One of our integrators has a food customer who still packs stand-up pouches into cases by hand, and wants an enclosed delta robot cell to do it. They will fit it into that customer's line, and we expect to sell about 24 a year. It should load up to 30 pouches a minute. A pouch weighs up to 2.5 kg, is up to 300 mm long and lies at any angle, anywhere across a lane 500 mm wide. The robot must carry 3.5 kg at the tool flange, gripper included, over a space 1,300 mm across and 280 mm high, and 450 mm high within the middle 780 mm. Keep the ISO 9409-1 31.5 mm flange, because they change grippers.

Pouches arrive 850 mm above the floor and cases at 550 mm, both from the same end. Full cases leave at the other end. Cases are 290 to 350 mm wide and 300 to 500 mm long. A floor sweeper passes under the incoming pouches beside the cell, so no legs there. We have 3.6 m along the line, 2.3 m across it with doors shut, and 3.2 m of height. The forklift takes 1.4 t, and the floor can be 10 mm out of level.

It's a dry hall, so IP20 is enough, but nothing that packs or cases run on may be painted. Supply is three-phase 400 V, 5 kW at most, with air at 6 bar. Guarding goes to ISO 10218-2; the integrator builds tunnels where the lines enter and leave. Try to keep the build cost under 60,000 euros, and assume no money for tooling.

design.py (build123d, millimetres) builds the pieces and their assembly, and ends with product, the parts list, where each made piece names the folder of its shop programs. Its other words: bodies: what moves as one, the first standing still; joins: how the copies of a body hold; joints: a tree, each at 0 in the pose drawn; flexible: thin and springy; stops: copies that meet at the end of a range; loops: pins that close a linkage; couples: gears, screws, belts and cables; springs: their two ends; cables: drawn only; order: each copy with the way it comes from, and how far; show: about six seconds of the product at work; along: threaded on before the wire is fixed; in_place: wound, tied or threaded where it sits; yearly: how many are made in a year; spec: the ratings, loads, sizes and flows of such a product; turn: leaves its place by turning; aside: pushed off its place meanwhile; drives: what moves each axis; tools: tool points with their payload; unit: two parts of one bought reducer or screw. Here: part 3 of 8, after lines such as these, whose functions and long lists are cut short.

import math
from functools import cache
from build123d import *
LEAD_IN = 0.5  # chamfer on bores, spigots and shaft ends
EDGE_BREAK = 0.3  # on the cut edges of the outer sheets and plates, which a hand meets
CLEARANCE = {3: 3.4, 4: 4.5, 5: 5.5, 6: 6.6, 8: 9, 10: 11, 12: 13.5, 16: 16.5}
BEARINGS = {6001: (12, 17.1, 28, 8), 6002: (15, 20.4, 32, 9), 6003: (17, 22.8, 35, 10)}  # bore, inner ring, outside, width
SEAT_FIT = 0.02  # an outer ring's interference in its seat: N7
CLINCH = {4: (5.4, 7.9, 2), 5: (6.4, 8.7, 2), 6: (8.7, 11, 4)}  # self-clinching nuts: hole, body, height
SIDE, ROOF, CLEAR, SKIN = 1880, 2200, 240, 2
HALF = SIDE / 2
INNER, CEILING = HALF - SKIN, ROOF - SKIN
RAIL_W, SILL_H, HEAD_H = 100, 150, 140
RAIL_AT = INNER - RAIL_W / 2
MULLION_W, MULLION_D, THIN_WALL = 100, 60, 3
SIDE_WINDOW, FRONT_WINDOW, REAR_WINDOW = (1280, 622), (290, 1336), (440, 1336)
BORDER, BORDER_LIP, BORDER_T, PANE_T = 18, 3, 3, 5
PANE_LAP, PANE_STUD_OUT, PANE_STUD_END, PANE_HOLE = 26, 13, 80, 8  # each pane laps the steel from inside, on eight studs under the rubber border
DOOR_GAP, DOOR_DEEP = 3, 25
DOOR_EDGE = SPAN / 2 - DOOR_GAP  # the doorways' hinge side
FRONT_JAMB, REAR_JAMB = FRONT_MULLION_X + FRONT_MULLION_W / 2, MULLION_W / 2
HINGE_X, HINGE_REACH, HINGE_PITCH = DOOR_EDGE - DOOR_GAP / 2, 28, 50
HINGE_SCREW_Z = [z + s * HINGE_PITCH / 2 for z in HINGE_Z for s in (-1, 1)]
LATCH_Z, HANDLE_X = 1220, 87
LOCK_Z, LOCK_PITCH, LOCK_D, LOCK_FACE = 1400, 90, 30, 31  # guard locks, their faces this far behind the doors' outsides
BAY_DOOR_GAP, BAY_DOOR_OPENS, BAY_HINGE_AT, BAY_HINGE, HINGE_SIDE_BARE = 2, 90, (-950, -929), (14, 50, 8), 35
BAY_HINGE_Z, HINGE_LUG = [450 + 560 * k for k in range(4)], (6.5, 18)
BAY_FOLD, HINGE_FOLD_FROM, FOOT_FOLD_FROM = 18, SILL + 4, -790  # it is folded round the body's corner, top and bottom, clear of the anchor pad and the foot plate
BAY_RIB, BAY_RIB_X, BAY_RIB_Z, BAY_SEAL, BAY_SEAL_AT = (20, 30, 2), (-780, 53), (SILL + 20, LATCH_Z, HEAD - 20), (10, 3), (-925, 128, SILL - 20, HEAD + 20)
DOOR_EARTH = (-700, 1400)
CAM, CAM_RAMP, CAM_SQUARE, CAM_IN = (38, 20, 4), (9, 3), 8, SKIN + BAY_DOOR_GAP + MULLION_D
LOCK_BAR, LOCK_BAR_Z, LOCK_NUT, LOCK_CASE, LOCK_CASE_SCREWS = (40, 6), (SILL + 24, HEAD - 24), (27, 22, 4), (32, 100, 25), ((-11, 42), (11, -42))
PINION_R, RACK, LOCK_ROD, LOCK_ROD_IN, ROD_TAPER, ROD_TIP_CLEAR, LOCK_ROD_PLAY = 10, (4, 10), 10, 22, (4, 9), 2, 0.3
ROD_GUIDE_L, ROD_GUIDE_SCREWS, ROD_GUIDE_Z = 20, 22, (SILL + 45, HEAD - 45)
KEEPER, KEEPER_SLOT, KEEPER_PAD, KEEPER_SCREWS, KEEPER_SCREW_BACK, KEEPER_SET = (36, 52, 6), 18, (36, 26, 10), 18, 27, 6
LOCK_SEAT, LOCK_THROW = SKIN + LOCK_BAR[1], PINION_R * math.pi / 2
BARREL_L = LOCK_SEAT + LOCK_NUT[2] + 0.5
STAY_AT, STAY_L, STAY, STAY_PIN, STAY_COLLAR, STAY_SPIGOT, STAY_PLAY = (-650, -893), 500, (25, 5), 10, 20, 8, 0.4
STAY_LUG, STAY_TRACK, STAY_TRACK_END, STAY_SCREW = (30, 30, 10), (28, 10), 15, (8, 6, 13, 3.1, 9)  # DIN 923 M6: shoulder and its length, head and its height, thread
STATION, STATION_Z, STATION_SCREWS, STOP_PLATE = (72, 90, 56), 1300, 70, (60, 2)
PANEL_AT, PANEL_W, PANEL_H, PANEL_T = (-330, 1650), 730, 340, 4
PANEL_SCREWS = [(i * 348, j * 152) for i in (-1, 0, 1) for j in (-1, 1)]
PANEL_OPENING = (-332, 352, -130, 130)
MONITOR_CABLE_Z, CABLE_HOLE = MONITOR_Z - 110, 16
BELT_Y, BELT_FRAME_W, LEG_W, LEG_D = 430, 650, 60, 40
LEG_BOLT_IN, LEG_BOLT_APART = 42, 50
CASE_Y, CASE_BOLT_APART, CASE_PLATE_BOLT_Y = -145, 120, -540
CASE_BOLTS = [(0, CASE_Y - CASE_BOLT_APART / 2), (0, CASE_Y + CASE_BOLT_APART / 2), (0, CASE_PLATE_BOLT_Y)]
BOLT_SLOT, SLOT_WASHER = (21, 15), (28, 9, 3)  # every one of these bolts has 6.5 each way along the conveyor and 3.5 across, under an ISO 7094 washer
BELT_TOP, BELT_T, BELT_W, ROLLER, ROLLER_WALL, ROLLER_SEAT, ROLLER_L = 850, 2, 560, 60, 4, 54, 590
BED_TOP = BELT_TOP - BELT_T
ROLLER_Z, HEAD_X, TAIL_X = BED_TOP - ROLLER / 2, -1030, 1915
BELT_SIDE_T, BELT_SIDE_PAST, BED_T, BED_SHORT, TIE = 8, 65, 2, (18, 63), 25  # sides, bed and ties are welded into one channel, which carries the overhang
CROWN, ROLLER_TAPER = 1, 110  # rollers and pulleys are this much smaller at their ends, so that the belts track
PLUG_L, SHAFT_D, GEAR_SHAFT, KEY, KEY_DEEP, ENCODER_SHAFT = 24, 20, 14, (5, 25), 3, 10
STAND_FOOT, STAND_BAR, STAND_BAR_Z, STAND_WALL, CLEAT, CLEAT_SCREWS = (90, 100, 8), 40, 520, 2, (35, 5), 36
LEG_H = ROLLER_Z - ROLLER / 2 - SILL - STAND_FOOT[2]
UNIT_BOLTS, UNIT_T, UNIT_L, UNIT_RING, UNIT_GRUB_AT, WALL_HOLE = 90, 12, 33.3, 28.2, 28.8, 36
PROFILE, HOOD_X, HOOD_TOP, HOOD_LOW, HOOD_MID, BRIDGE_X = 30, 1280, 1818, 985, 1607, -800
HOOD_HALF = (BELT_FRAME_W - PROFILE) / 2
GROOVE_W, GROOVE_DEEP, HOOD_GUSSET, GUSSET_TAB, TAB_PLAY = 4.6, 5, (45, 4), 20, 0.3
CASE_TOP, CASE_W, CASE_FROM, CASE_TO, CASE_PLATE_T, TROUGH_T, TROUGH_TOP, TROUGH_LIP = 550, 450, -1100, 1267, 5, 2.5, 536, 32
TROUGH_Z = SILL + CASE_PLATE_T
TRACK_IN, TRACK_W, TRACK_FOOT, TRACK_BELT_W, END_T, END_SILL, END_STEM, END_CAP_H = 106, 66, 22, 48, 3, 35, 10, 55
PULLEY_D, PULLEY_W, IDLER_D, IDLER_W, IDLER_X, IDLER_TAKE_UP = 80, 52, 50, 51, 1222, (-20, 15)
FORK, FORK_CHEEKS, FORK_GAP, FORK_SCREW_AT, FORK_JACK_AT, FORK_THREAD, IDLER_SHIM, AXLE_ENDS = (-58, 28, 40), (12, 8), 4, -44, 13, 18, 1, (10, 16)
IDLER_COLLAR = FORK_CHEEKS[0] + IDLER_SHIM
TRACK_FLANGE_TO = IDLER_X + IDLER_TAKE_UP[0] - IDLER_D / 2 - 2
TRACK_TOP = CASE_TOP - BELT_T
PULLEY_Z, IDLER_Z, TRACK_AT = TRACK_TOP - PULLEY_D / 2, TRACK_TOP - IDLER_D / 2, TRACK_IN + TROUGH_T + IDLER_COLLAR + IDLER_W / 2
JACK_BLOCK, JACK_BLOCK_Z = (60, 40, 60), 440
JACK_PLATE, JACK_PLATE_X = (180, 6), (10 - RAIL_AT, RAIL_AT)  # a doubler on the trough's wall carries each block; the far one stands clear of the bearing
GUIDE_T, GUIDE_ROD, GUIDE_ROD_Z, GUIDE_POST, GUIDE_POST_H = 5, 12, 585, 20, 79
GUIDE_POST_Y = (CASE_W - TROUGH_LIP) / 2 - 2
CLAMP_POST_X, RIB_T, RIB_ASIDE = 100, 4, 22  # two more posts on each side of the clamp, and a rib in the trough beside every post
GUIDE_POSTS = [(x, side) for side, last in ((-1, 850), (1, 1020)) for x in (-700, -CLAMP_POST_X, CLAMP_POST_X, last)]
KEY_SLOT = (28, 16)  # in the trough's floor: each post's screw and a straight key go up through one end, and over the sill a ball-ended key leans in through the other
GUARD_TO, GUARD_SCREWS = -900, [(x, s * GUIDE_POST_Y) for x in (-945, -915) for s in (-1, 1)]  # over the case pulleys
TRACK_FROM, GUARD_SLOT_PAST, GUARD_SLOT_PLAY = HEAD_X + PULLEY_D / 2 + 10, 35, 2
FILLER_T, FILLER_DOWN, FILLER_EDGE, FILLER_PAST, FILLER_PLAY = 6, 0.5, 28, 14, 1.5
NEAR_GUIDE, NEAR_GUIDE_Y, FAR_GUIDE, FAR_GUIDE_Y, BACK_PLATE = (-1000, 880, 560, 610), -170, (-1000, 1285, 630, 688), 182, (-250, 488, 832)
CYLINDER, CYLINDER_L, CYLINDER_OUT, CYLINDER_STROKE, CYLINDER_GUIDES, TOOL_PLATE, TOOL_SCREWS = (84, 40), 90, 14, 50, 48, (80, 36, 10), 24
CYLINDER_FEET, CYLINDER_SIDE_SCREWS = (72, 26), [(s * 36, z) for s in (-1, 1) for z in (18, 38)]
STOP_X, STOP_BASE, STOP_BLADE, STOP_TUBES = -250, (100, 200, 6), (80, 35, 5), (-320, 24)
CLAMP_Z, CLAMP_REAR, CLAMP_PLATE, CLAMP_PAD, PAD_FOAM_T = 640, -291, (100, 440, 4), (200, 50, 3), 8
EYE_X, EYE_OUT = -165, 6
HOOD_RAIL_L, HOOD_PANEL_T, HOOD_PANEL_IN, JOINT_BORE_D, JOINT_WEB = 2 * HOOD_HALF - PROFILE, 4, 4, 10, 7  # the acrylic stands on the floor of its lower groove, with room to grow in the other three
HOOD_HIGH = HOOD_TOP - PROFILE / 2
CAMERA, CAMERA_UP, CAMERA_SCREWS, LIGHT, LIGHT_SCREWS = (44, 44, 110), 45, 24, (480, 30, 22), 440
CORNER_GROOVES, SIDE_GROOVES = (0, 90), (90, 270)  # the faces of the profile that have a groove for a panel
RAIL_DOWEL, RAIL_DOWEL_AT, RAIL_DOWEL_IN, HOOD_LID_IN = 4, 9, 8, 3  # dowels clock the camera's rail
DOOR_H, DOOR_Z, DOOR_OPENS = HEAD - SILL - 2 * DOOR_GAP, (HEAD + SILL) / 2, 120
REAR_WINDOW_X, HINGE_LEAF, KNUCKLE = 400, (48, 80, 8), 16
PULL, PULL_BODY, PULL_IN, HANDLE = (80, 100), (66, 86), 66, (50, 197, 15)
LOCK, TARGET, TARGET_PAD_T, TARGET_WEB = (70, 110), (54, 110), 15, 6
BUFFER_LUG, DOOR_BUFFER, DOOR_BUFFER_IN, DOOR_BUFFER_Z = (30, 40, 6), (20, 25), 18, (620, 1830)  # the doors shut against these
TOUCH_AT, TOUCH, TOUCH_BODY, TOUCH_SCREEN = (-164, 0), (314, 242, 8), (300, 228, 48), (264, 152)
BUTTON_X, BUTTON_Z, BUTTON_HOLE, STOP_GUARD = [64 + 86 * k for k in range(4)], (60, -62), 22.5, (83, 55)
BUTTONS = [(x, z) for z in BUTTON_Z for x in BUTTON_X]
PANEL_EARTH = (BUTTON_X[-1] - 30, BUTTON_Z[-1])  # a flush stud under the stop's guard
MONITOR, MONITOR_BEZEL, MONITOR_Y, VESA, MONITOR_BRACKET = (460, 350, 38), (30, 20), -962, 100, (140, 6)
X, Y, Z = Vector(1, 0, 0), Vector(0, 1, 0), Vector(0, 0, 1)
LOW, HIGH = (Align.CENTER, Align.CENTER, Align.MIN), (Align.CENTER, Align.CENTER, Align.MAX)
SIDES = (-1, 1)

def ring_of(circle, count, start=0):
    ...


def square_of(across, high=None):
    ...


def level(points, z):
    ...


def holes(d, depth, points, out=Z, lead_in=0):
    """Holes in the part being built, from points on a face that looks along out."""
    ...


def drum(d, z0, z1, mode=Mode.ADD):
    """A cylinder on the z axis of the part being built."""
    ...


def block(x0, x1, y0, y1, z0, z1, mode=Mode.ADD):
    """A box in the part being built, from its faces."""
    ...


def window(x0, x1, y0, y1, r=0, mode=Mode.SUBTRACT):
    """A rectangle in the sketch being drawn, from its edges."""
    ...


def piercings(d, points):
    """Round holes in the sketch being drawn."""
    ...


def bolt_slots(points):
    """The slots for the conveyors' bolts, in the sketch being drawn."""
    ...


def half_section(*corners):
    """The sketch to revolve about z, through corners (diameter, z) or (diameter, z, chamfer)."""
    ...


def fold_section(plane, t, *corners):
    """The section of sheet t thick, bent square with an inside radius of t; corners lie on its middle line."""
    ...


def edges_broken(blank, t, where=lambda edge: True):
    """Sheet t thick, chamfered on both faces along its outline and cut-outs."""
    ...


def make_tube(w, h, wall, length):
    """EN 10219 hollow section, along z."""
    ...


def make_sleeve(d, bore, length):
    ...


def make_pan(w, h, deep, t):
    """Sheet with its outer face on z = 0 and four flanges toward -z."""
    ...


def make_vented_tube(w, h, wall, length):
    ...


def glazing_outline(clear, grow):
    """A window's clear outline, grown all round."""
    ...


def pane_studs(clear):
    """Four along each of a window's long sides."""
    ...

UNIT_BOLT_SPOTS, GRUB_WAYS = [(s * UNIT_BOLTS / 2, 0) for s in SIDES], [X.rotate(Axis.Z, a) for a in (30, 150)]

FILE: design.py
def belt_loop(first, second, grow):
    """The outline round two wheels (x, diameter) whose tops lie on y = 0."""
    (x0, r0), (x1, r1) = ((x, d / 2) for x, d in (first, second))
    slope = 2 * math.atan2(r0 - r1, x1 - x0)
    leave = lambda x, r: (x + (r + grow) * math.sin(slope), -r - (r + grow) * math.cos(slope))
    with BuildSketch(mode=Mode.PRIVATE) as loop:
        with BuildLine():
            Line((x0, grow), (x1, grow))
            ThreePointArc((x1, grow), (x1 + r1 + grow, -r1), leave(x1, r1))
            Line(leave(x1, r1), leave(x0, r0))
            ThreePointArc(leave(x0, r0), (x0 - r0 - grow, -r0), (x0, grow))
        make_face()
    return loop.sketch


@cache
def make_belt(first, second, width):
    with BuildPart() as belt:
        extrude(belt_loop(first, second, BELT_T), width / 2, both=True)
        extrude(belt_loop(first, second, 0), width / 2, both=True, mode=Mode.SUBTRACT)
    return belt.part


def make_stand_leg():
    return make_vented_tube(LEG_W, LEG_D, STAND_WALL, LEG_H)


def make_stand_bar():
    return make_vented_tube(STAND_BAR, STAND_BAR, STAND_WALL, BELT_FRAME_W - 2 * LEG_D)


@cache
def make_stand_foot():
    """The leg stands on the origin; +y points to the other leg."""
    w, length, t = STAND_FOOT
    with BuildPart() as foot:
        with BuildSketch():
            window(-w / 2, w / 2, -LEG_D / 2 - 10, length - LEG_D / 2 - 10, 6, Mode.ADD)
            bolt_slots([(s * LEG_BOLT_APART / 2, LEG_BOLT_IN) for s in SIDES])
        extrude(amount=t)
    return foot.part


@cache
def make_stand_cleat():
    leg, t = CLEAT
    with BuildPart() as cleat:
        block(-LEG_W / 2 + 4, LEG_W / 2 - 4, 0, leg, 0, t)
        block(-LEG_W / 2 + 4, LEG_W / 2 - 4, 0, t, 0, leg)
        holes(5, t, [(s * CLEAT_SCREWS / 2, 0, 20) for s in SIDES], -Y)
    return cleat.part

# ---- Case conveyor: x and z as in the cell ----


@cache
def make_trough_blank():
    wall, floor, lip, rim = (CASE_W - TROUGH_T) / 2, TROUGH_Z + TROUGH_T / 2, TROUGH_TOP - TROUGH_T / 2, CASE_W / 2 - TROUGH_LIP
    section = fold_section(Plane.YZ.offset(CASE_FROM), TROUGH_T, (-rim, lip), (-wall, lip), (-wall, floor), (wall, floor), (wall, lip), (rim, lip))
    with BuildPart() as trough:
        extrude(section, CASE_TO - CASE_FROM, dir=X)
        block(CASE_FROM, HEAD_X + BELT_SIDE_PAST, -CASE_W, CASE_W, TROUGH_TOP - 2 * TROUGH_T, TROUGH_TOP, Mode.SUBTRACT)
        holes(WALL_HOLE, CASE_W, [(HEAD_X, CASE_W / 2, PULLEY_Z)], Y)
        holes(CLEARANCE[10], CASE_W, [(HEAD_X + x, CASE_W / 2, PULLEY_Z) for x, _ in UNIT_BOLT_SPOTS], Y)
        inside = TROUGH_Z + TROUGH_T
        with BuildSketch(Plane.XY.offset(inside)):
            with Locations(*[(s * RAIL_AT, y - CASE_Y) for s in SIDES for _, y in CASE_BOLTS[:2]]):
                SlotOverall(*BOLT_SLOT)
            with Locations(*[(x - math.copysign(KEY_SLOT[0] / 2, x), s * GUIDE_POST_Y) for x, s in GUIDE_POSTS]):
                SlotCenterToCenter(*KEY_SLOT)
        extrude(amount=-TROUGH_T, mode=Mode.SUBTRACT)
        holes(CLEARANCE[5], TROUGH_T, [(STOP_X + x, y, inside) for y, x in square_of(*CYLINDER_FEET)])
        holes(STOP_TUBES[1], TROUGH_T, [(STOP_TUBES[0], 0, inside)])  # air tubes of the case stop
        holes(CLEARANCE[8], TROUGH_T, [(x, s * GUIDE_POST_Y, TROUGH_TOP) for x, s in GUIDE_POSTS])
        holes(CLINCH[5][0], TROUGH_T, level(GUARD_SCREWS, TROUGH_TOP))
    return trough.part


@cache
def make_trough():
    return edges_broken(make_trough_blank(), TROUGH_T, lambda edge: abs(edge.center().X - HEAD_X - BELT_SIDE_PAST) > 0.01)  # the break is left off the lips' ends


@cache
def make_trough_rib():
    """It passes under the belt's return run."""
    wall, floor, lip, clip = CASE_W / 2 - TROUGH_T, TROUGH_Z + TROUGH_T, TROUGH_TOP - TROUGH_T, 5
    toe = TRACK_IN + TRACK_FOOT + 2
    with BuildPart() as rib:
        with BuildSketch():
            Polygon((toe, floor), (wall - clip, floor), (wall, floor + clip), (wall, lip - clip), (wall - clip, lip), (CASE_W / 2 - TROUGH_LIP, lip), (toe + 40, floor + 52), (toe, floor + 12), align=None)
        extrude(amount=RIB_T / 2, both=True)
    return rib.part


@cache
def make_pulley_guard_blank():
    """Closes the trough's drive end; the belts come up through its two slots."""
    end, top, reach = CASE_FROM - END_T / 2, TROUGH_TOP + END_T / 2, PULLEY_W / 2 + GUARD_SLOT_PLAY
    with BuildPart() as guard:
        extrude(fold_section(Plane.XZ, END_T, (end, TROUGH_Z), (end, top), (GUARD_TO, top)), CASE_W / 2 - 2, both=True)
        for s in SIDES:
            block(HEAD_X - GUARD_SLOT_PAST, GUARD_TO, s * (TRACK_AT - reach), s * (TRACK_AT + reach), TROUGH_TOP, CASE_TOP, Mode.SUBTRACT)
        block(TRACK_FROM - GUARD_SLOT_PLAY, GUARD_TO, -TRACK_AT, TRACK_AT, TROUGH_TOP, CASE_TOP, Mode.SUBTRACT)
        holes(CLEARANCE[5], END_T, level(GUARD_SCREWS, TROUGH_TOP + END_T))
    return guard.part


@cache
def make_pulley_guard():
    return edges_broken(make_pulley_guard_blank(), END_T)


@cache
def make_nip_filler():
    """x = 0 over the pulley's axis, y = 0 under the belt's middle."""
    half, slot = TRACK_AT - TRACK_IN, PULLEY_W / 2 + FILLER_PLAY
    with BuildPart() as filler:
        with BuildSketch() as outline:
            window(-FILLER_PAST, TRACK_FROM - HEAD_X, -half, half, mode=Mode.ADD)
            fillet(outline.vertices().group_by(Axis.X)[0], 6)
            window(-PULLEY_D, FILLER_EDGE, -slot, slot, 1)
        extrude(amount=FILLER_T)
    return filler.part


@cache
def make_trough_bulkhead():
    """Its lower corners are clipped, to let water past."""
    with BuildPart() as bulkhead:
        with BuildSketch() as outline:
            window(-TRACK_IN, TRACK_IN, TROUGH_Z + TROUGH_T, TROUGH_TOP + END_T, mode=Mode.ADD)
            chamfer(outline.vertices().group_by(Axis.Y)[0], 6)
        extrude(amount=END_T)
    return bulkhead.part


@cache
def make_track_blank(side):
    """A channel open to that side; the belt slides on its top flange."""
    web, floor, top = TRACK_IN + TROUGH_T / 2, TROUGH_Z + 1.5 * TROUGH_T, TRACK_TOP - TROUGH_T / 2
    corners = [(side * y, z) for y, z in ((TRACK_IN + TRACK_FOOT, floor), (web, floor), (web, top), (TRACK_IN + TRACK_W, top))]
    with BuildPart() as track:
        extrude(fold_section(Plane.YZ.offset(TRACK_FROM), TROUGH_T, *corners), CASE_TO - TRACK_FROM, dir=X)
        block(TRACK_FLANGE_TO, CASE_TO, -CASE_W, CASE_W, TRACK_TOP - 2 * TROUGH_T, TRACK_TOP, Mode.SUBTRACT)
        with BuildSketch(Plane.XZ):
            with Locations((IDLER_X + (sum(IDLER_TAKE_UP) + FORK_SCREW_AT) / 2, IDLER_Z)):
                SlotCenterToCenter(IDLER_TAKE_UP[1] - IDLER_TAKE_UP[0] - FORK_SCREW_AT, CLEARANCE[6])
        extrude(amount=CASE_W, both=True, mode=Mode.SUBTRACT)
    return track.part


@cache
def make_track(side):
    return edges_broken(make_track_blank(side), TROUGH_T, lambda edge: abs(edge.center().X - TRACK_FLANGE_TO) > 0.01)  # the break is left off the top flange's end


def make_near_track():
    return make_track(-1)


def make_far_track():
    return make_track(1)


@cache
def make_trough_end_blank():
    with BuildPart() as end:
        with BuildSketch():
            window(-CASE_W / 2, CASE_W / 2, TROUGH_Z, TROUGH_TOP, mode=Mode.ADD)
            window(TROUGH_LIP - CASE_W / 2, CASE_W / 2 - TROUGH_LIP, TROUGH_Z + END_SILL, TROUGH_TOP)
            for s in SIDES:
                window(s * TRACK_IN, s * (TRACK_IN + END_STEM), TROUGH_Z, TRACK_TOP, mode=Mode.ADD)
                window(s * TRACK_IN, s * (TRACK_IN + TRACK_W), TRACK_TOP - END_CAP_H, TRACK_TOP, mode=Mode.ADD)
                piercings(CLEARANCE[6], [(s * (TRACK_IN + TROUGH_T + FORK_CHEEKS[0] / 2), IDLER_Z - FORK_JACK_AT)])
        extrude(amount=END_T)
    return end.part


@cache
def make_trough_end():
    return edges_broken(make_trough_end_blank(), END_T)


@cache
def make_case_plate_blank():
    with BuildPart() as plate:
        with BuildSketch():
            window(-RAIL_W / 2, RAIL_W / 2, CASE_PLATE_BOLT_Y - 30, CASE_Y + CASE_W / 2, 4, Mode.ADD)
            bolt_slots(CASE_BOLTS)
        extrude(amount=CASE_PLATE_T)
    return plate.part


@cache
def make_case_plate():
    return edges_broken(make_case_plate_blank(), CASE_PLATE_T)


@cache
def make_jack_plate():
    """It covers the wall between its two bends."""
    w, t = JACK_PLATE
    with BuildPart() as plate:
        with BuildSketch():
            window(-w / 2, w / 2, TROUGH_Z + 2 * TROUGH_T, TROUGH_TOP - 2 * TROUGH_T, 2, Mode.ADD)
        extrude(amount=t)
    return plate.part


@cache
def make_jack_block():
    with BuildPart() as jack:
        Box(*JACK_BLOCK, align=LOW)
        holes(12, 36, [(0, 0, 0)], -Z)
    return jack.part


@cache
def make_case_pulley_blank():
    with BuildPart() as blank:
        revolve(half_section((SHAFT_D + 0.04, -PULLEY_W / 2, LEAD_IN), (PULLEY_D - CROWN, -PULLEY_W / 2, 1), (PULLEY_D, -PULLEY_W / 6), (PULLEY_D, PULLEY_W / 6), (PULLEY_D - CROWN, PULLEY_W / 2, 1),
                             (SHAFT_D + 0.04, PULLEY_W / 2, LEAD_IN)), Axis.Z)
    return blank.part


@cache
def make_case_pulley():
    with BuildPart() as pulley:
        add(make_case_pulley_blank())
        holes(8, PULLEY_D / 2, [(PULLEY_D / 2, 0, 0)], X)
    return pulley.part


@cache
def make_case_idler():
    _, _, outside, width = BEARINGS[6001]
    seat = outside - SEAT_FIT
    with BuildPart() as idler:
        revolve(half_section((seat, 0, LEAD_IN), (IDLER_D - CROWN, 0, 1), (IDLER_D, IDLER_W / 3), (IDLER_D, 2 * IDLER_W / 3), (IDLER_D - CROWN, IDLER_W, 1), (seat, IDLER_W, LEAD_IN),
                             (seat, IDLER_W - width), (outside - 4, IDLER_W - width), (outside - 4, width), (seat, width)), Axis.Z)
    return idler.part


def make_idler_spacer():
    bore, _, _, width = BEARINGS[6001]
    return make_sleeve(16, bore + 0.3, IDLER_W - 2 * width)


@cache
def make_idler_axle():
    """z = 0 on the idler's inner end. Its screw draws the shoulder against the fork's inner cheek."""
    (small, large), start, end, bore = AXLE_ENDS, 0.5 - IDLER_COLLAR, IDLER_W + IDLER_SHIM + FORK_CHEEKS[1], BEARINGS[6001][0]
    with BuildPart() as axle:
        revolve(half_section((6, start), (small - 0.03, start, LEAD_IN), (small - 0.03, -IDLER_SHIM), (bore, -IDLER_SHIM), (bore, IDLER_W + 0.05), (large - 0.03, IDLER_W + 0.05), (large - 0.03, end, LEAD_IN),
                             (0, end), (0, start + 18), (6, start + 18)), Axis.Z)
    return axle.part


@cache
def make_idler_fork():
    """About the idler's axis, as its axle. It has a hole for the jack screw above and below, and so serves both tracks."""
    (back, nose, high), outer = FORK, IDLER_W + IDLER_SHIM + FORK_CHEEKS[1]
    jacks = [(s * FORK_JACK_AT, FORK_CHEEKS[0] / 2 - IDLER_COLLAR) for s in SIDES]
    with BuildPart() as fork:
        with BuildSketch(Plane.XZ):
            window(back, nose, -IDLER_COLLAR, outer, mode=Mode.ADD)
            window(-IDLER_D / 2 - FORK_GAP, 2 * nose, -IDLER_SHIM, IDLER_W + IDLER_SHIM, 7)
        extrude(amount=high / 2, both=True)
        holes(AXLE_ENDS[0], FORK_CHEEKS[0], [(0, 0, -IDLER_COLLAR)], -Z)
        holes(AXLE_ENDS[1], FORK_CHEEKS[1], [(0, 0, outer)], lead_in=LEAD_IN)
        holes(6, 18, [(FORK_SCREW_AT, 0, -IDLER_COLLAR)], -Z)
        holes(6, FORK_THREAD, [(nose, y, z) for y, z in jacks], X)
        holes(CLEARANCE[6], nose - back - FORK_THREAD, [(back, y, z) for y, z in jacks], -X)
    return fork.part


@cache
def make_guide_post():
    with BuildPart() as post:
        drum(GUIDE_POST, 0, GUIDE_POST_H)
        holes(GUIDE_ROD + 0.2, GUIDE_POST, [(0, GUIDE_POST / 2, GUIDE_ROD_Z - TROUGH_TOP)], Y)
        holes(8, 20, [(0, 0, 0)], -Z)
        holes(6, TROUGH_TOP + GUIDE_POST_H - GUIDE_ROD_Z, [(0, 0, GUIDE_POST_H)])
    return post.part


@cache
def make_guide_rod():
    with BuildPart() as rod:
        drum(GUIDE_ROD, 0, 110)
    return rod.part


@cache
def make_star_knob():
    """The origin is the tip of its M6 stud."""
    with BuildPart() as knob:
        drum(6, 0, 30)
        drum(14, 30, 44)
        with BuildSketch(Plane.XY.offset(40)):
            Circle(16)
            with PolarLocations(19, 7):
                Circle(5.5, mode=Mode.SUBTRACT)
        extrude(amount=12)
    return knob.part


@cache
def make_near_guide_blank():
    with BuildPart() as guide:
        with BuildSketch():
            window(*NEAR_GUIDE, 6, Mode.ADD)
        extrude(amount=GUIDE_T)
        holes(12, GUIDE_T, [(EYE_X, GUIDE_ROD_Z, GUIDE_T)])
    return guide.part


@cache
def make_near_guide():
    return edges_broken(make_near_guide_blank(), GUIDE_T)


@cache
def make_far_guide_blank():
    """With the back plate that the case is clamped against, and tabs down to the rods."""
    with BuildPart() as guide:
        with BuildSketch():
            window(*FAR_GUIDE, 4, Mode.ADD)
            window(*BACK_PLATE[:2], FAR_GUIDE[2] + 10, BACK_PLATE[2], 6, Mode.ADD)
            for x, half in ((GUIDE_POSTS[4][0], 18), (0, CLAMP_POST_X + 40), (GUIDE_POSTS[-1][0], 18)):
                window(x - half, x + half, GUIDE_ROD_Z - 18, FAR_GUIDE[3] - 10, 10, Mode.ADD)
        extrude(amount=GUIDE_T)
    return guide.part


@cache
def make_far_guide():
    return edges_broken(make_far_guide_blank(), GUIDE_T)

@cache
def make_clamp_plate():
    """A shelf on the trough's near wall; y from the conveyor's middle, z as in the cell."""
    (w, low, t), top = CLAMP_PLATE, CLAMP_Z - CYLINDER[1] / 2
    wall = -(CASE_W + t) / 2
    with BuildPart() as plate:
        extrude(fold_section(Plane.YZ, t, (wall, low), (wall, top - t / 2), (CLAMP_REAR, top - t / 2)), w / 2, both=True)
        holes(CLEARANCE[5], t, [(x, CLAMP_REAR + along, top) for x, along in CYLINDER_SIDE_SCREWS])
    return plate.part


@cache
def make_cylinder_body():
    with BuildPart() as body:
        with BuildSketch():
            RectangleRounded(*CYLINDER, 3)
        extrude(amount=CYLINDER_L)
        holes(5, 12, level(square_of(*CYLINDER_FEET), 0), -Z)
        holes(5, 12, [(x, CYLINDER[1] / 2, z) for x, z in CYLINDER_SIDE_SCREWS], Y)
        holes(5, 4.5, [(0, -CYLINDER[1] / 2, z) for z in (16, CYLINDER_L - 16)], -Y)  # air ports
        holes(12.1, CYLINDER_L - 4, [(k * CYLINDER_GUIDES / 2, 0, CYLINDER_L) for k in (-1, 0, 1)])
    return body.part


@cache
def make_cylinder_rod():
    """The piston rod and two guide rods, on their tool plate."""
    face = CYLINDER_L + CYLINDER_OUT
    with BuildPart() as rod:
        with Locations((0, 0, face)):
            Box(*TOOL_PLATE, align=HIGH)
            with GridLocations(CYLINDER_GUIDES / 2, 1, 3, 1):
                Cylinder(6, face - 4.5, align=HIGH)
        holes(6, TOOL_PLATE[2], level(ring_of(TOOL_SCREWS, 2), face))
    return rod.part


@cache
def make_stop_base():
    with BuildPart() as base:
        with BuildSketch():
            RectangleRounded(*STOP_BASE[:2], 6)
            piercings(CLEARANCE[5], square_of(*CYLINDER_FEET[::-1]))
        extrude(amount=STOP_BASE[2])
    return base.part


@cache
def make_stop_blade():
    length, leg, t = STOP_BLADE
    with BuildPart() as blade:
        block(-length / 2, length / 2, 0, leg, 0, t)
        block(-length / 2, length / 2, 0, t, 0, leg)
        holes(CLEARANCE[6], t, [(s * TOOL_SCREWS / 2, leg / 2, t) for s in SIDES])
    return blade.part


@cache
def make_pad_layer(t, hole):
    with BuildPart() as layer:
        with BuildSketch():
            RectangleRounded(*CLAMP_PAD[:2], 6)
            piercings(hole, ring_of(TOOL_SCREWS, 2))
        extrude(amount=t)
    return layer.part


def make_clamp_pad():
    return make_pad_layer(CLAMP_PAD[2], CLEARANCE[6])


def make_pad_foam():
    return make_pad_layer(PAD_FOAM_T, 13)


@cache
def make_photo_eye():
    """M12 x 1 barrel that looks along +z."""
    with BuildPart() as eye:
        drum(12, -45, 0)
        holes(9, 0.5, [(0, 0, 0)])
    return eye.part

# ---- Vision hood ----


def profile_section(grooves):
    with BuildSketch(mode=Mode.PRIVATE) as section:
        RectangleRounded(PROFILE, PROFILE, 1.5)
        with Locations(*square_of(20)):
            RectangleRounded(6, 6, 1, mode=Mode.SUBTRACT)
        with Locations(*[Location((0, 0), a) for a in grooves]):
            window(PROFILE / 2 - GROOVE_DEEP, PROFILE, -GROOVE_W / 2, GROOVE_W / 2)
    return section.sketch


def joint_holes(z, out):
    """The hole for the screw that draws a rail against the far face of this profile."""
    holes(JOINT_BORE_D, PROFILE - JOINT_WEB, [out * PROFILE / 2 + Z * z], out, EDGE_BREAK)
    holes(CLEARANCE[5], PROFILE, [out * PROFILE / 2 + Z * z], out)


@cache
def make_profile_post(top, x_joints, y_joints):
    """z as in the cell; the grooves and the rails lie toward +x and +y."""
    with BuildPart() as post:
        extrude(Plane.XY.offset(BED_TOP) * profile_section(CORNER_GROOVES), top - BED_TOP)
        chamfer(post.faces().sort_by(Axis.Z)[-1].outer_wire().edges(), EDGE_BREAK)
        holes(6, 22, [(0, 0, BED_TOP)], -Z)
        for heights, out in ((x_joints, -X), (y_joints, -Y)):
            for z in heights:
                joint_holes(z, out)
    return post.part


def make_left_hood_post():
    return make_profile_post(HOOD_TOP, (HOOD_LOW, HOOD_MID, HOOD_HIGH), (HOOD_LOW, HOOD_HIGH))


def make_right_hood_post():
    return make_profile_post(HOOD_TOP, (HOOD_LOW, HOOD_HIGH), (HOOD_LOW, HOOD_MID, HOOD_HIGH))


def make_bridge_post():
    return make_profile_post(HOOD_LOW + PROFILE / 2, (HOOD_LOW,), ())


@cache
def make_profile_rail(grooves):
    with BuildPart() as rail:
        extrude(profile_section(grooves), HOOD_RAIL_L / 2, both=True)
        for s in SIDES:
            holes(5, 18, [(0, 0, s * HOOD_RAIL_L / 2)], s * Z)
    return rail.part


@cache
def make_hood_rail():
    with BuildPart() as rail:
        add(make_profile_rail(CORNER_GROOVES))
        holes(5, 14, [(0, -PROFILE / 2, 0)], -Y)
    return rail.part


@cache
def make_hood_mid_rail():
    with BuildPart() as rail:
        add(make_profile_rail(SIDE_GROOVES))
        joint_holes(0, -X)
        holes(RAIL_DOWEL, RAIL_DOWEL_IN + 1, [(PROFILE / 2, 0, RAIL_DOWEL_AT)], X)
    return rail.part


@cache
def make_light_rail():
    with BuildPart() as rail:
        add(make_profile_rail(SIDE_GROOVES))
        holes(5, 16, [(PROFILE / 2, 0, s * LIGHT_SCREWS / 2) for s in SIDES], X)
    return rail.part


@cache
def make_camera_rail():
    with BuildPart() as rail:
        add(make_profile_rail(SIDE_GROOVES))
        holes(CLEARANCE[4], PROFILE, [(PROFILE / 2, 0, s * CAMERA_SCREWS / 2) for s in SIDES], X)
        for s in SIDES:
            holes(RAIL_DOWEL, RAIL_DOWEL_IN, [(s * RAIL_DOWEL_AT, 0, s * HOOD_RAIL_L / 2)], s * Z)
    return rail.part


def make_bridge_rail():
    """It takes the light beam's lead across the belt."""
    return make_profile_rail(SIDE_GROOVES)


@cache
def make_hood_panel(low, high):
    """Between the rails at these heights."""
    with BuildPart() as panel:
        Box(HOOD_RAIL_L + 2 * HOOD_PANEL_IN, high - low - PROFILE + 2 * HOOD_PANEL_IN, HOOD_PANEL_T)
    return panel.part


def make_hood_side_panel():
    return make_hood_panel(HOOD_LOW, HOOD_MID)


def make_hood_upper_panel():
    return make_hood_panel(HOOD_MID, HOOD_HIGH)


def make_hood_end_panel():
    return make_hood_panel(HOOD_LOW, HOOD_HIGH)


@cache
def make_hood_top_panel():
    side = BELT_FRAME_W - 2 * HOOD_LID_IN
    with BuildPart() as panel:
        with BuildSketch():
            RectangleRounded(side, side, 3)
            piercings(CLEARANCE[6], ring_of(2 * HOOD_HALF, 4))
        extrude(amount=HOOD_PANEL_T)
    return panel.part


@cache
def make_camera():
    """z = 0 on the face that is screwed to the rail; the lens looks along -y."""
    w, deep, high = CAMERA
    with BuildPart() as camera:
        with BuildSketch():
            window(-w / 2, w / 2, CAMERA_UP - high / 2, CAMERA_UP + high / 2, 4, Mode.ADD)
        extrude(amount=deep)
        lens = Plane((0, CAMERA_UP - high / 2, deep / 2), z_dir=-Y)
        revolve(lens * half_section((0, 0), (30, 0), (30, 8), (36, 8), (36, 36, 1), (28, 36), (28, 33), (0, 33)), Axis(lens.origin, -Y))
        holes(4, 10, [(s * CAMERA_SCREWS / 2, 0, 0) for s in SIDES], -Z)
    return camera.part


@cache
def make_light_bar():
    length, high, deep = LIGHT
    with BuildPart() as bar:
        Box(length, high, 4, align=LOW)
        with BuildSketch(Plane.YZ):
            Polygon((-high / 2, 0), (high / 2, 0), (high / 2, deep), (0, deep), (-high / 2, 8), align=None)
        extrude(amount=LIGHT_SCREWS / 2 - 12, both=True)
        holes(CLEARANCE[5], 4, [(s * LIGHT_SCREWS / 2, 0, 4) for s in SIDES])
    return bar.part

# ---- Doors and windows ----


def door_span(jamb):
    """Width and middle of the door between this jamb and its hinges."""
    return DOOR_EDGE - jamb - 2 * DOOR_GAP, (DOOR_EDGE + jamb) / 2


@cache
def make_door(jamb, clear, window_x, hand):
    """Seen from outside, the hinges are at the right (1) or the left (-1)."""
    width, middle = door_span(jamb)
    with BuildPart() as door:
        add(make_pan(width, DOOR_H, DOOR_DEEP, SKIN))
        with BuildSketch():
            with Locations((hand * (window_x - middle), 0)):
                add(glazing_outline(clear, BORDER_LIP))
                with Locations(*pane_studs(clear)):
                    Circle(2.5)
            with Locations((hand * (PULL_IN - width / 2), LATCH_Z - DOOR_Z)):
                RectangleRounded(PULL_BODY[0] + 0.4, PULL_BODY[1] + 0.4, 3)
        extrude(amount=-SKIN, mode=Mode.SUBTRACT)
        holes(CLINCH[6][0], SKIN, [(hand * (HINGE_X - HINGE_REACH - middle), z - DOOR_Z, 0) for z in HINGE_SCREW_Z])
    return door.part

DOOR_KINDS = [(FRONT_JAMB, FRONT_WINDOW, door_span(FRONT_JAMB)[1], 1), (REAR_JAMB, REAR_WINDOW, REAR_WINDOW_X, 1), (REAR_JAMB, REAR_WINDOW, REAR_WINDOW_X, -1)]


def make_front_door():
    return make_door(*DOOR_KINDS[0])


def make_right_rear_door():
    return make_door(*DOOR_KINDS[1])


def make_left_rear_door():
    return make_door(*DOOR_KINDS[2])


@cache
def make_pane(clear):
    """z = 0 on the outside of the sheet."""
    with BuildPart() as pane:
        extrude(Plane.XY.offset(-SKIN) * glazing_outline(clear, PANE_LAP), -PANE_T)
        holes(PANE_HOLE, PANE_T, level(pane_studs(clear), -SKIN))
    return pane.part


def make_side_pane():
    return make_pane(SIDE_WINDOW)


def make_front_pane():
    return make_pane(FRONT_WINDOW)


def make_rear_pane():
    return make_pane(REAR_WINDOW)


@cache
def make_glazing_rubber(clear):
    """A self-adhesive border, whose lip covers the sheet's edge down to the pane."""
    with BuildPart() as rubber:
        extrude(glazing_outline(clear, BORDER), BORDER_T)
        extrude(glazing_outline(clear, BORDER_LIP), -SKIN)
        extrude(glazing_outline(clear, 0), BORDER_T, both=True, mode=Mode.SUBTRACT)
    return rubber.part


@cache
def make_hinge_leaf(fixed):
    """The pin lies on y through the origin, the leaf toward +x (fixed) or -x; the fixed leaf has the pin and the stop."""
    reach, high, t = HINGE_LEAF
    s, r, knuckle = 1 if fixed else -1, KNUCKLE / 2, high / 4
    with BuildPart() as leaf:
        with BuildSketch(Plane.XY.offset(-t)):
            window(s * DOOR_GAP, s * reach, -high / 2, high / 2, 3, Mode.ADD)
        extrude(amount=t)
        Cylinder(r + 0.2, high + 1, rotation=(90, 0, 0), mode=Mode.SUBTRACT)
        for y0, y1 in ((-high / 2, -knuckle - 0.1), (knuckle + 0.1, high / 2)) if fixed else ((-knuckle, knuckle),):
            with BuildSketch(Plane.XZ.offset(-y1)):
                Circle(r)
                window(0, s * 2 * r, -t, 0, mode=Mode.ADD)
                if fixed:
                    stop = Vector(-r - 6, 0).rotate(Axis.Z, -DOOR_OPENS)
                    Polygon((0, 0), (r + 6, 0), (stop.X, stop.Y), align=None)
            extrude(amount=y1 - y0)
        Cylinder(3 if fixed else 3.05, high, rotation=(90, 0, 0), mode=Mode.ADD if fixed else Mode.SUBTRACT)
        with Locations(*[(s * HINGE_REACH, k * HINGE_PITCH / 2, 0) for k in SIDES]):
            CounterSinkHole(CLEARANCE[6] / 2, 2.24 * 6 / 2, counter_sink_angle=90)
    return leaf.part


@cache
def make_door_pull():
    """Recessed pull that snaps into the door."""
    w, h = PULL_BODY
    with BuildPart() as pull:
        with BuildSketch():
            RectangleRounded(*PULL, 4)
        extrude(amount=2)
        with BuildSketch():
            RectangleRounded(w, h, 3)
        extrude(amount=-DOOR_DEEP)
        for s in SIDES:
            with BuildSketch(Plane.YZ):
                Polygon(*[(s * y, z) for y, z in ((h / 2 - 1, -SKIN), (h / 2 - 1, -10), (h / 2, -10), (h / 2 + 0.7, -SKIN))[::s]], align=None)
            extrude(amount=12, both=True)
        with BuildSketch(Plane.XY.offset(2)):
            RectangleRounded(36, 70, 3)
        extrude(amount=-DOOR_DEEP + 2, mode=Mode.SUBTRACT)
    return pull.part


@cache
def make_guard_lock():
    """z = 0 on the mullion."""
    with BuildPart() as lock:
        Box(LOCK_D, LOCK[1], LOCK[0], align=LOW)
        spots = [(0, s * LOCK_PITCH / 2, LOCK[0]) for s in SIDES]
        holes(10, LOCK[0] - 10, spots)
        holes(CLEARANCE[5], LOCK[0], spots)
    return lock.part


@cache
def make_target_pad():
    with BuildPart() as pad:
        Box(*TARGET, TARGET_PAD_T, align=LOW)
        holes(5, TARGET_PAD_T, [(0, s * LOCK_PITCH / 2, TARGET_PAD_T) for s in SIDES])
    return pad.part


@cache
def make_lock_target():
    """The lock's coded armature, on one-way screws; z = 0 on its pad."""
    t = LOCK_FACE - SKIN - TARGET_PAD_T - 0.2
    spots = [(0, s * LOCK_PITCH / 2, t) for s in SIDES]
    with BuildPart() as target:
        Box(*TARGET, t, align=LOW)
        holes(11, t - TARGET_WEB, spots)
        holes(CLEARANCE[5], t, spots)
    return target.part


@cache
def make_buffer_lug():
    reach, high, t = BUFFER_LUG
    with BuildPart() as lug:
        block(0, reach, -high / 2, high / 2, -t, 0)
        holes(6, t, [(DOOR_BUFFER_IN, 0, 0)])
    return lug.part


@cache
def make_door_buffer():
    d, high = DOOR_BUFFER
    with BuildPart() as buffer:
        revolve(half_section((0, -10), (6, -10, 0.6), (6, 0), (d, 0), (d, high, 1), (0, high)), Axis.Z)
    return buffer.part


@cache
def make_bay_door_blank():
    """Its folds stand off the body as far as its face does."""
    right, back, off = FRONT_JAMB - BAY_DOOR_GAP, SKIN - BAY_FOLD, BAY_DOOR_GAP + SKIN / 2
    with BuildPart() as door:
        with BuildSketch():
            window(-INNER, right, CLEAR, ROOF, mode=Mode.ADD)
            with Locations(PANEL_AT):
                window(*PANEL_OPENING, 10)
                piercings(CLINCH[5][0], PANEL_SCREWS)
            piercings(BUTTON_HOLE, [(HANDLE_X, LATCH_Z)])
            piercings(5, [DOOR_EARTH])
        extrude(amount=SKIN)
        extrude(fold_section(Plane.XZ.offset(-HINGE_FOLD_FROM), SKIN, (-INNER - off, back), (-INNER - off, SKIN / 2), (BAY_FOLD - INNER, SKIN / 2)), ROOF - HINGE_FOLD_FROM, dir=Y)
        for left, edge, s in ((FOOT_FOLD_FROM, CLEAR, -1), (-INNER, ROOF, 1)):
            extrude(fold_section(Plane.YZ.offset(left), SKIN, (edge + s * off, back), (edge + s * off, SKIN / 2), (edge - s * BAY_FOLD, SKIN / 2)), right - left, dir=X)
    return door.part


@cache
def make_bay_door():
    below_fold = Vector(-INNER, (CLEAR + HINGE_FOLD_FROM) / 2, SKIN)
    with BuildPart() as door:
        add(edges_broken(make_bay_door_blank(), SKIN, lambda edge: edge.length > 2 * BAY_FOLD and edge.center() != below_fold))  # the break is left off the ends of its folds
        with BuildSketch(Plane(below_fold, z_dir=Y)):  # the outer edge that runs out into the hinge fold
            RegularPolygon(EDGE_BREAK, 4)
        extrude(amount=(HINGE_FOLD_FROM - CLEAR) / 2, both=True, mode=Mode.SUBTRACT)
    return door.part


def make_door_stile():
    return make_tube(*BAY_RIB, BAY_RIB_Z[-1] - BAY_RIB_Z[0] + BAY_RIB[0])


def make_door_rail():
    return make_vented_tube(*BAY_RIB, BAY_RIB_X[1] - BAY_RIB_X[0] - BAY_RIB[0])


@cache
def make_bay_seal():
    """Drawn free: the shut door squeezes it by a third, with about 55 N on each of the lock's three points."""
    (x0, x1, z0, z1), (w, t) = BAY_SEAL_AT, BAY_SEAL
    with BuildPart() as seal:
        with BuildSketch():
            window(x0, x1, z0, z1, mode=Mode.ADD)
            window(x0 + w, x1 - w, z0 + w, z1 - w)
        extrude(amount=-t)
    return seal.part


@cache
def make_bay_hinge(fixed):
    """The pin lies on z. The lower half's lug reaches the post behind the door's fold; the upper half's web lies on that fold."""
    (d, length, pin), post = BAY_HINGE, -INNER - BAY_HINGE_AT[0]
    with BuildPart() as half:
        if fixed:
            drum(d, -length, 0)
            revolve(half_section((0, 0), (pin, 0), (pin, length - 10, 1), (0, length - 10)), Axis.Z)
            block(-pin / 2, pin / 2, 0, HINGE_LUG[1], -length, -1)
            block(0, post, *HINGE_LUG, -length, -1)
        else:
            drum(d, 0, length)
            block(0, post - BAY_DOOR_GAP - SKIN, -pin / 2, pin / 2, 1, length)
            drum(pin + 0.1, 0, length - 8, Mode.SUBTRACT)
    return half.part


def stay_pin_x(opens):
    """Where the stay's pin stands in its slot, with the door open by this angle."""
    lug = Vector(BAY_HINGE_AT) + (Vector(STAY_AT) - Vector(BAY_HINGE_AT)).rotate(Axis.Z, -opens)
    return lug.X + math.sqrt(STAY_L ** 2 - (lug.Y - STAY_AT[1]) ** 2)


@cache
def make_stay_track():
    """x as in the cell. The slot's left end is the door's stop."""
    (w, t), start, end = STAY_TRACK, stay_pin_x(BAY_DOOR_OPENS) - STAY_PIN / 2, stay_pin_x(0) + STAY_PIN
    with BuildPart() as track:
        with BuildSketch():
            window(start - STAY_TRACK_END, end + STAY_TRACK_END, -w / 2, w / 2, 3, Mode.ADD)
            with Locations(((start + end) / 2, 0)):
                SlotOverall(end - start, STAY_PIN + STAY_PLAY, mode=Mode.SUBTRACT)
        extrude(amount=t)
    return track.part


@cache
def make_stay_lug():
    """The stay's pivot is the origin; the door's rail lies toward -y."""
    (w, length, t), rail = STAY_LUG, BAY_RIB[1] - HALF - STAY_AT[1]
    with BuildPart() as lug:
        block(-w / 2, w / 2, rail, rail + length, -t, 0)
        holes(6, t, [(0, 0, 0)])
    return lug.part


@cache
def make_stay_arm():
    w, t = STAY
    with BuildPart() as arm:
        with BuildSketch():
            with Locations((STAY_L / 2, 0)):
                SlotCenterToCenter(STAY_L, w)
            piercings(STAY_SCREW[0] + 0.2, [(0, 0)])
            piercings(STAY_SPIGOT + 0.2, [(STAY_L, 0)])
        extrude(amount=t)
    return arm.part


@cache
def make_stay_pin():
    """z = 0 on the track, where its collar rides."""
    under, nose = STAY_LUG[2], 2 - STAY_TRACK[1]
    with BuildPart() as pin:
        revolve(half_section((0, nose), (STAY_PIN, nose, LEAD_IN), (STAY_PIN, 0), (STAY_COLLAR, 0, LEAD_IN), (STAY_COLLAR, under, LEAD_IN), (STAY_SPIGOT, under),
                             (STAY_SPIGOT, under + STAY[1], LEAD_IN), (0, under + STAY[1])), Axis.Z)
    return pin.part


@cache
def make_stay_screw():
    """z = 0 on its shoulder."""
    shoulder, grip, head, high, thread = STAY_SCREW
    with BuildPart() as screw:
        revolve(half_section((0, -thread), (6, -thread, 0.6), (6, 0), (shoulder, 0), (shoulder, grip), (head, grip), (head, grip + high, 0.6), (0, grip + high)), Axis.Z)
        block(-head, head, -0.8, 0.8, grip + high / 2, grip + high, Mode.SUBTRACT)
    return screw.part


@cache
def make_door_handle():
    """The swing-handle lock of the bay's door, with its lever folded in; z = 0 on the door."""
    w, high, t = HANDLE
    with BuildPart() as handle:
        with BuildSketch():
            RectangleRounded(w, high, 6)
        extrude(amount=t)
        with BuildSketch(Plane.XY.offset(t)):
            RectangleRounded(w - 16, high - 24, 4)
            RectangleRounded(w - 19, high - 27, 2.5, mode=Mode.SUBTRACT)
        extrude(amount=-2, mode=Mode.SUBTRACT)
        drum(22, -BARREL_L, 0)
        drum(12.1, -BARREL_L, t, Mode.SUBTRACT)
        holes(16.2, 4, [(0, 0, t)])
    return handle.part


@cache
def make_lock_spindle():
    with BuildPart() as spindle:
        drum(12, -BARREL_L - 0.2, HANDLE[2])
        drum(16, HANDLE[2] - 4, HANDLE[2])
        block(-CAM_SQUARE / 2, CAM_SQUARE / 2, -CAM_SQUARE / 2, CAM_SQUARE / 2, 0.2 - CAM_IN - CAM[2], -BARREL_L)
        holes(5, 12, [(0, 0, 0.2 - CAM_IN - CAM[2])], -Z)
        block(-4, 4, -1, 1, HANDLE[2] - 3, HANDLE[2], Mode.SUBTRACT)
    return spindle.part


@cache
def make_lock_cam():
    """A quarter turn brings it up behind the mullion, the ramp first."""
    (reach, w, t), (ramp, rise) = CAM, CAM_RAMP
    with BuildPart() as cam:
        with BuildSketch(Plane.XY.offset(-CAM_IN)):
            window(-w / 2, reach, -w / 2, w / 2, 3, Mode.ADD)
            Rectangle(CAM_SQUARE + 0.1, CAM_SQUARE + 0.1, mode=Mode.SUBTRACT)
        extrude(amount=-t)
        with BuildSketch(Plane.YZ.offset(w / 2)):
            Polygon((w / 2 - ramp, -CAM_IN), (w / 2, -CAM_IN - rise), (w / 2, -CAM_IN), align=None)
        extrude(amount=reach, mode=Mode.SUBTRACT)
    return cam.part

ROD_GUIDE_SPOTS = [(x, z - LATCH_Z) for z in ROD_GUIDE_Z for x, _ in ring_of(ROD_GUIDE_SCREWS, 2)]


@cache
def make_lock_bar():
    """It is welded along the door's stile, and carries the handle, the gearbox and the rods' guides; the handle's axis is the origin."""
    (w, t), stile = LOCK_BAR, BAY_RIB_X[1] + BAY_RIB[0] / 2 - HANDLE_X
    with BuildPart() as bar:
        block(stile, stile + w, *[z - LATCH_Z for z in LOCK_BAR_Z], -LOCK_SEAT, -SKIN)
        holes(BUTTON_HOLE, t, [(0, 0, -SKIN)])
        holes(4, t, level([*LOCK_CASE_SCREWS, *ROD_GUIDE_SPOTS], -LOCK_SEAT), -Z)
    return bar.part


@cache
def make_lock_case():
    (w, high, deep), (rack_t, rack_w) = LOCK_CASE, RACK
    with BuildPart() as case:
        with BuildSketch(Plane.XY.offset(-LOCK_SEAT)):
            RectangleRounded(w, high, 3)
            piercings(CLEARANCE[4], LOCK_CASE_SCREWS)
            piercings(2 * PINION_R, [(0, 0)])
        extrude(amount=-deep)
        holes(LOCK_NUT[0] + 1, LOCK_NUT[2] + 1, [(0, 0, -LOCK_SEAT)])
        for s in SIDES:
            block(s * (PINION_R - 0.1), s * (PINION_R + rack_t + 0.1), -s * (LOCK_THROW + PINION_R), s * high, -LOCK_ROD_IN - rack_w / 2 - 0.1, -LOCK_ROD_IN + rack_w / 2 + 0.1, Mode.SUBTRACT)
    return case.part


@cache
def make_lock_pinion():
    """Its hub spaces the cam; the cam's screw clamps both against the spindle's shoulder."""
    start, back = -BARREL_L - 0.2, -LOCK_SEAT - LOCK_CASE[2]
    with BuildPart() as pinion:
        drum(2 * PINION_R - 0.2, back, start)
        drum(2 * CAM_SQUARE, -CAM_IN, back)
        block(-CAM_SQUARE / 2 - 0.05, CAM_SQUARE / 2 + 0.05, -CAM_SQUARE / 2 - 0.05, CAM_SQUARE / 2 + 0.05, -CAM_IN, start, Mode.SUBTRACT)
    return pinion.part


@cache
def make_lock_rod(reach):
    """Drawn locked, along y from the handle's axis to a face this far off; its rack is cranked round the pinion."""
    (rack_t, rack_w), (point, taper), tip = RACK, ROD_TAPER, reach - ROD_TIP_CLEAR
    crank, axis = LOCK_CASE[1] / 2 + LOCK_THROW + 1, Plane((0, 0, -LOCK_ROD_IN), z_dir=Y)
    with BuildPart() as rod:
        with BuildSketch(Plane.XY.offset(-LOCK_ROD_IN)):
            window(PINION_R, PINION_R + rack_t, -PINION_R / 2, crank + LOCK_ROD, mode=Mode.ADD)
            window(-LOCK_ROD, PINION_R + rack_t, crank, crank + LOCK_ROD, mode=Mode.ADD)
        extrude(amount=rack_w / 2, both=True)
        revolve(axis * half_section((0, crank + LOCK_ROD), (LOCK_ROD, crank + LOCK_ROD), (LOCK_ROD, tip - taper), (point, tip), (0, tip)), Axis(axis.origin, Y))
    return rod.part


@cache
def make_rod_guide():
    w, _, deep = LOCK_CASE
    with BuildPart() as guide:
        with BuildSketch(Plane.XY.offset(-LOCK_SEAT)):
            RectangleRounded(w, ROD_GUIDE_L, 3)
            piercings(CLEARANCE[4], ring_of(ROD_GUIDE_SCREWS, 2))
        extrude(amount=-deep)
        holes(LOCK_ROD + LOCK_ROD_PLAY, ROD_GUIDE_L, [(0, ROD_GUIDE_L / 2, -LOCK_ROD_IN)], Y)
    return guide.part


@cache
def make_lock_keeper():
    """The rod's axis is the origin, and the door lies toward -y. Its screws' slots set the seal's squeeze."""
    (w, length, t), front = KEEPER, -LOCK_ROD / 2 - KEEPER[2]
    with BuildPart() as keeper:
        with BuildSketch():
            window(-w / 2, w / 2, front, front + length, 3, Mode.ADD)
            with Locations((0, LOCK_ROD_PLAY / 2)):
                SlotOverall(KEEPER_SLOT, LOCK_ROD + LOCK_ROD_PLAY, mode=Mode.SUBTRACT)
            with Locations(*[(s * KEEPER_SCREWS / 2, KEEPER_SCREW_BACK) for s in SIDES]):
                SlotCenterToCenter(KEEPER_SET, CLEARANCE[5], rotation=90, mode=Mode.SUBTRACT)
        extrude(amount=t)
    return keeper.part


@cache
def make_keeper_pad():
    with BuildPart() as pad:
        Box(*KEEPER_PAD, align=LOW)
        holes(5, KEEPER_PAD[2], level(ring_of(KEEPER_SCREWS, 2), KEEPER_PAD[2]))
    return pad.part

# ---- Controls, monitor and signal tower ----


@cache
def make_control_plate():
    with BuildPart() as plate:
        with BuildSketch():
            RectangleRounded(PANEL_W, PANEL_H, 30)
            with Locations(TOUCH_AT):
                RectangleRounded(TOUCH_BODY[0] + 1, TOUCH_BODY[1] + 1, 2, mode=Mode.SUBTRACT)
            piercings(BUTTON_HOLE, BUTTONS)
            piercings(CLEARANCE[5], PANEL_SCREWS)
            piercings(5, [PANEL_EARTH])
        extrude(amount=PANEL_T)
    return plate.part


@cache
def make_touch_panel():
    with BuildPart() as panel:
        with BuildSketch():
            RectangleRounded(*TOUCH[:2], 4)
        extrude(amount=TOUCH[2])
        with BuildSketch():
            RectangleRounded(*TOUCH_BODY[:2], 3)
        extrude(amount=-TOUCH_BODY[2])
        with Locations((0, 0, TOUCH[2])):
            Box(*TOUCH_SCREEN, 2, align=HIGH, mode=Mode.SUBTRACT)
        for s in SIDES:
            holes(4, 10, [(s * TOUCH_BODY[0] / 2, k * 70, -PANEL_T - 10) for k in SIDES], s * X)
    return panel.part


@cache
def make_screen(w, h):
    with BuildPart() as glass:
        Box(w - 3, h - 3, 1.5, align=LOW)
    return glass.part


@cache
def make_touch_clamp():
    """Screwed to the touch panel's side, it bears on the back of the control plate."""
    with BuildPart() as clamp:
        block(-10, 8, -10, 10, 0, 8)
        holes(CLEARANCE[4], 8, [(0, 0, 8)])
    return clamp.part


@cache
def make_button_head(kind):
    """z = 0 on the control plate; an M22 x 1.5 barrel goes through it."""
    with BuildPart() as head:
        drum(22, -18, 0)
        if kind == "stop":
            revolve(half_section((0, 0), (22, 0), (22, 2), (30, 2), (30, 16), (22, 16), (22, STOP_GUARD[1] - 16), (50, STOP_GUARD[1] - 14), (50, STOP_GUARD[1] - 4), (36, STOP_GUARD[1]), (0, STOP_GUARD[1])), Axis.Z)
        else:
            revolve(half_section((0, 0), (30, 0), (30, 11, 2), (0, 11)), Axis.Z)
        if kind == "push":
            holes(22, 6, [(0, 0, 11)])
        elif kind == "lamp":
            revolve(half_section((0, 11), (26, 11), (24, 17), (14, 20), (0, 20)), Axis.Z)
        elif kind == "selector":
            block(-4, 4, -13, 13, 11, 28)
    return head.part


@cache
def make_button_cap():
    with BuildPart() as cap:
        revolve(half_section((0, 5), (22, 5), (22, 12, 1), (0, 12)), Axis.Z)
    return cap.part


@cache
def make_contact_block():
    """The ring nut, with the contacts behind it."""
    with BuildPart() as contacts:
        drum(28, -10, 0)
        with BuildSketch(Plane.XY.offset(-10)):
            RectangleRounded(30, 40, 2)
        extrude(amount=-38)
        holes(22, 18, [(0, 0, 0)])
        holes(6.5, 3, level(square_of(18, 28), -48), -Z)
    return contacts.part


@cache
def make_stop_guard():
    d, high = STOP_GUARD
    with BuildPart() as guard:
        revolve(half_section((BUTTON_HOLE, 0), (d - 6, 0), (d, high - 4, 0.5), (d - 6, high - 4), (d - 12, 2), (BUTTON_HOLE, 2)), Axis.Z)
    return guard.part


@cache
def make_stop_station():
    """The box, with the contacts for a 22 mm stop button; its lead enters from behind, by a bush that lines the hole in the skin and the mullion."""
    w, high, deep = STATION
    spots = [(0, s * STATION_SCREWS / 2, deep) for s in SIDES]
    with BuildPart() as station:
        with BuildSketch():
            RectangleRounded(w, high, 6)
        extrude(amount=deep)
        holes(22, 20, [(0, 0, deep)])
        drum(CABLE_HOLE - 0.4, -SKIN - THIN_WALL - 2, 0)
        drum(10, -SKIN - THIN_WALL - 2, 10, Mode.SUBTRACT)
        holes(10, deep - 6, spots)
        holes(CLEARANCE[5], deep, spots)
    return station.part


@cache
def make_monitor():
    """z = 0 on its back, with VESA 100."""
    w, h, deep = MONITOR
    with BuildPart() as monitor:
        with BuildSketch():
            RectangleRounded(w, h, 4)
        extrude(amount=deep)
        with Locations((0, 0, deep)):
            Box(w - 2 * MONITOR_BEZEL[0], h - 2 * MONITOR_BEZEL[1], 5, align=HIGH, mode=Mode.SUBTRACT)
        holes(4, 10, level(square_of(VESA), 0), -Z)
    return monitor.part
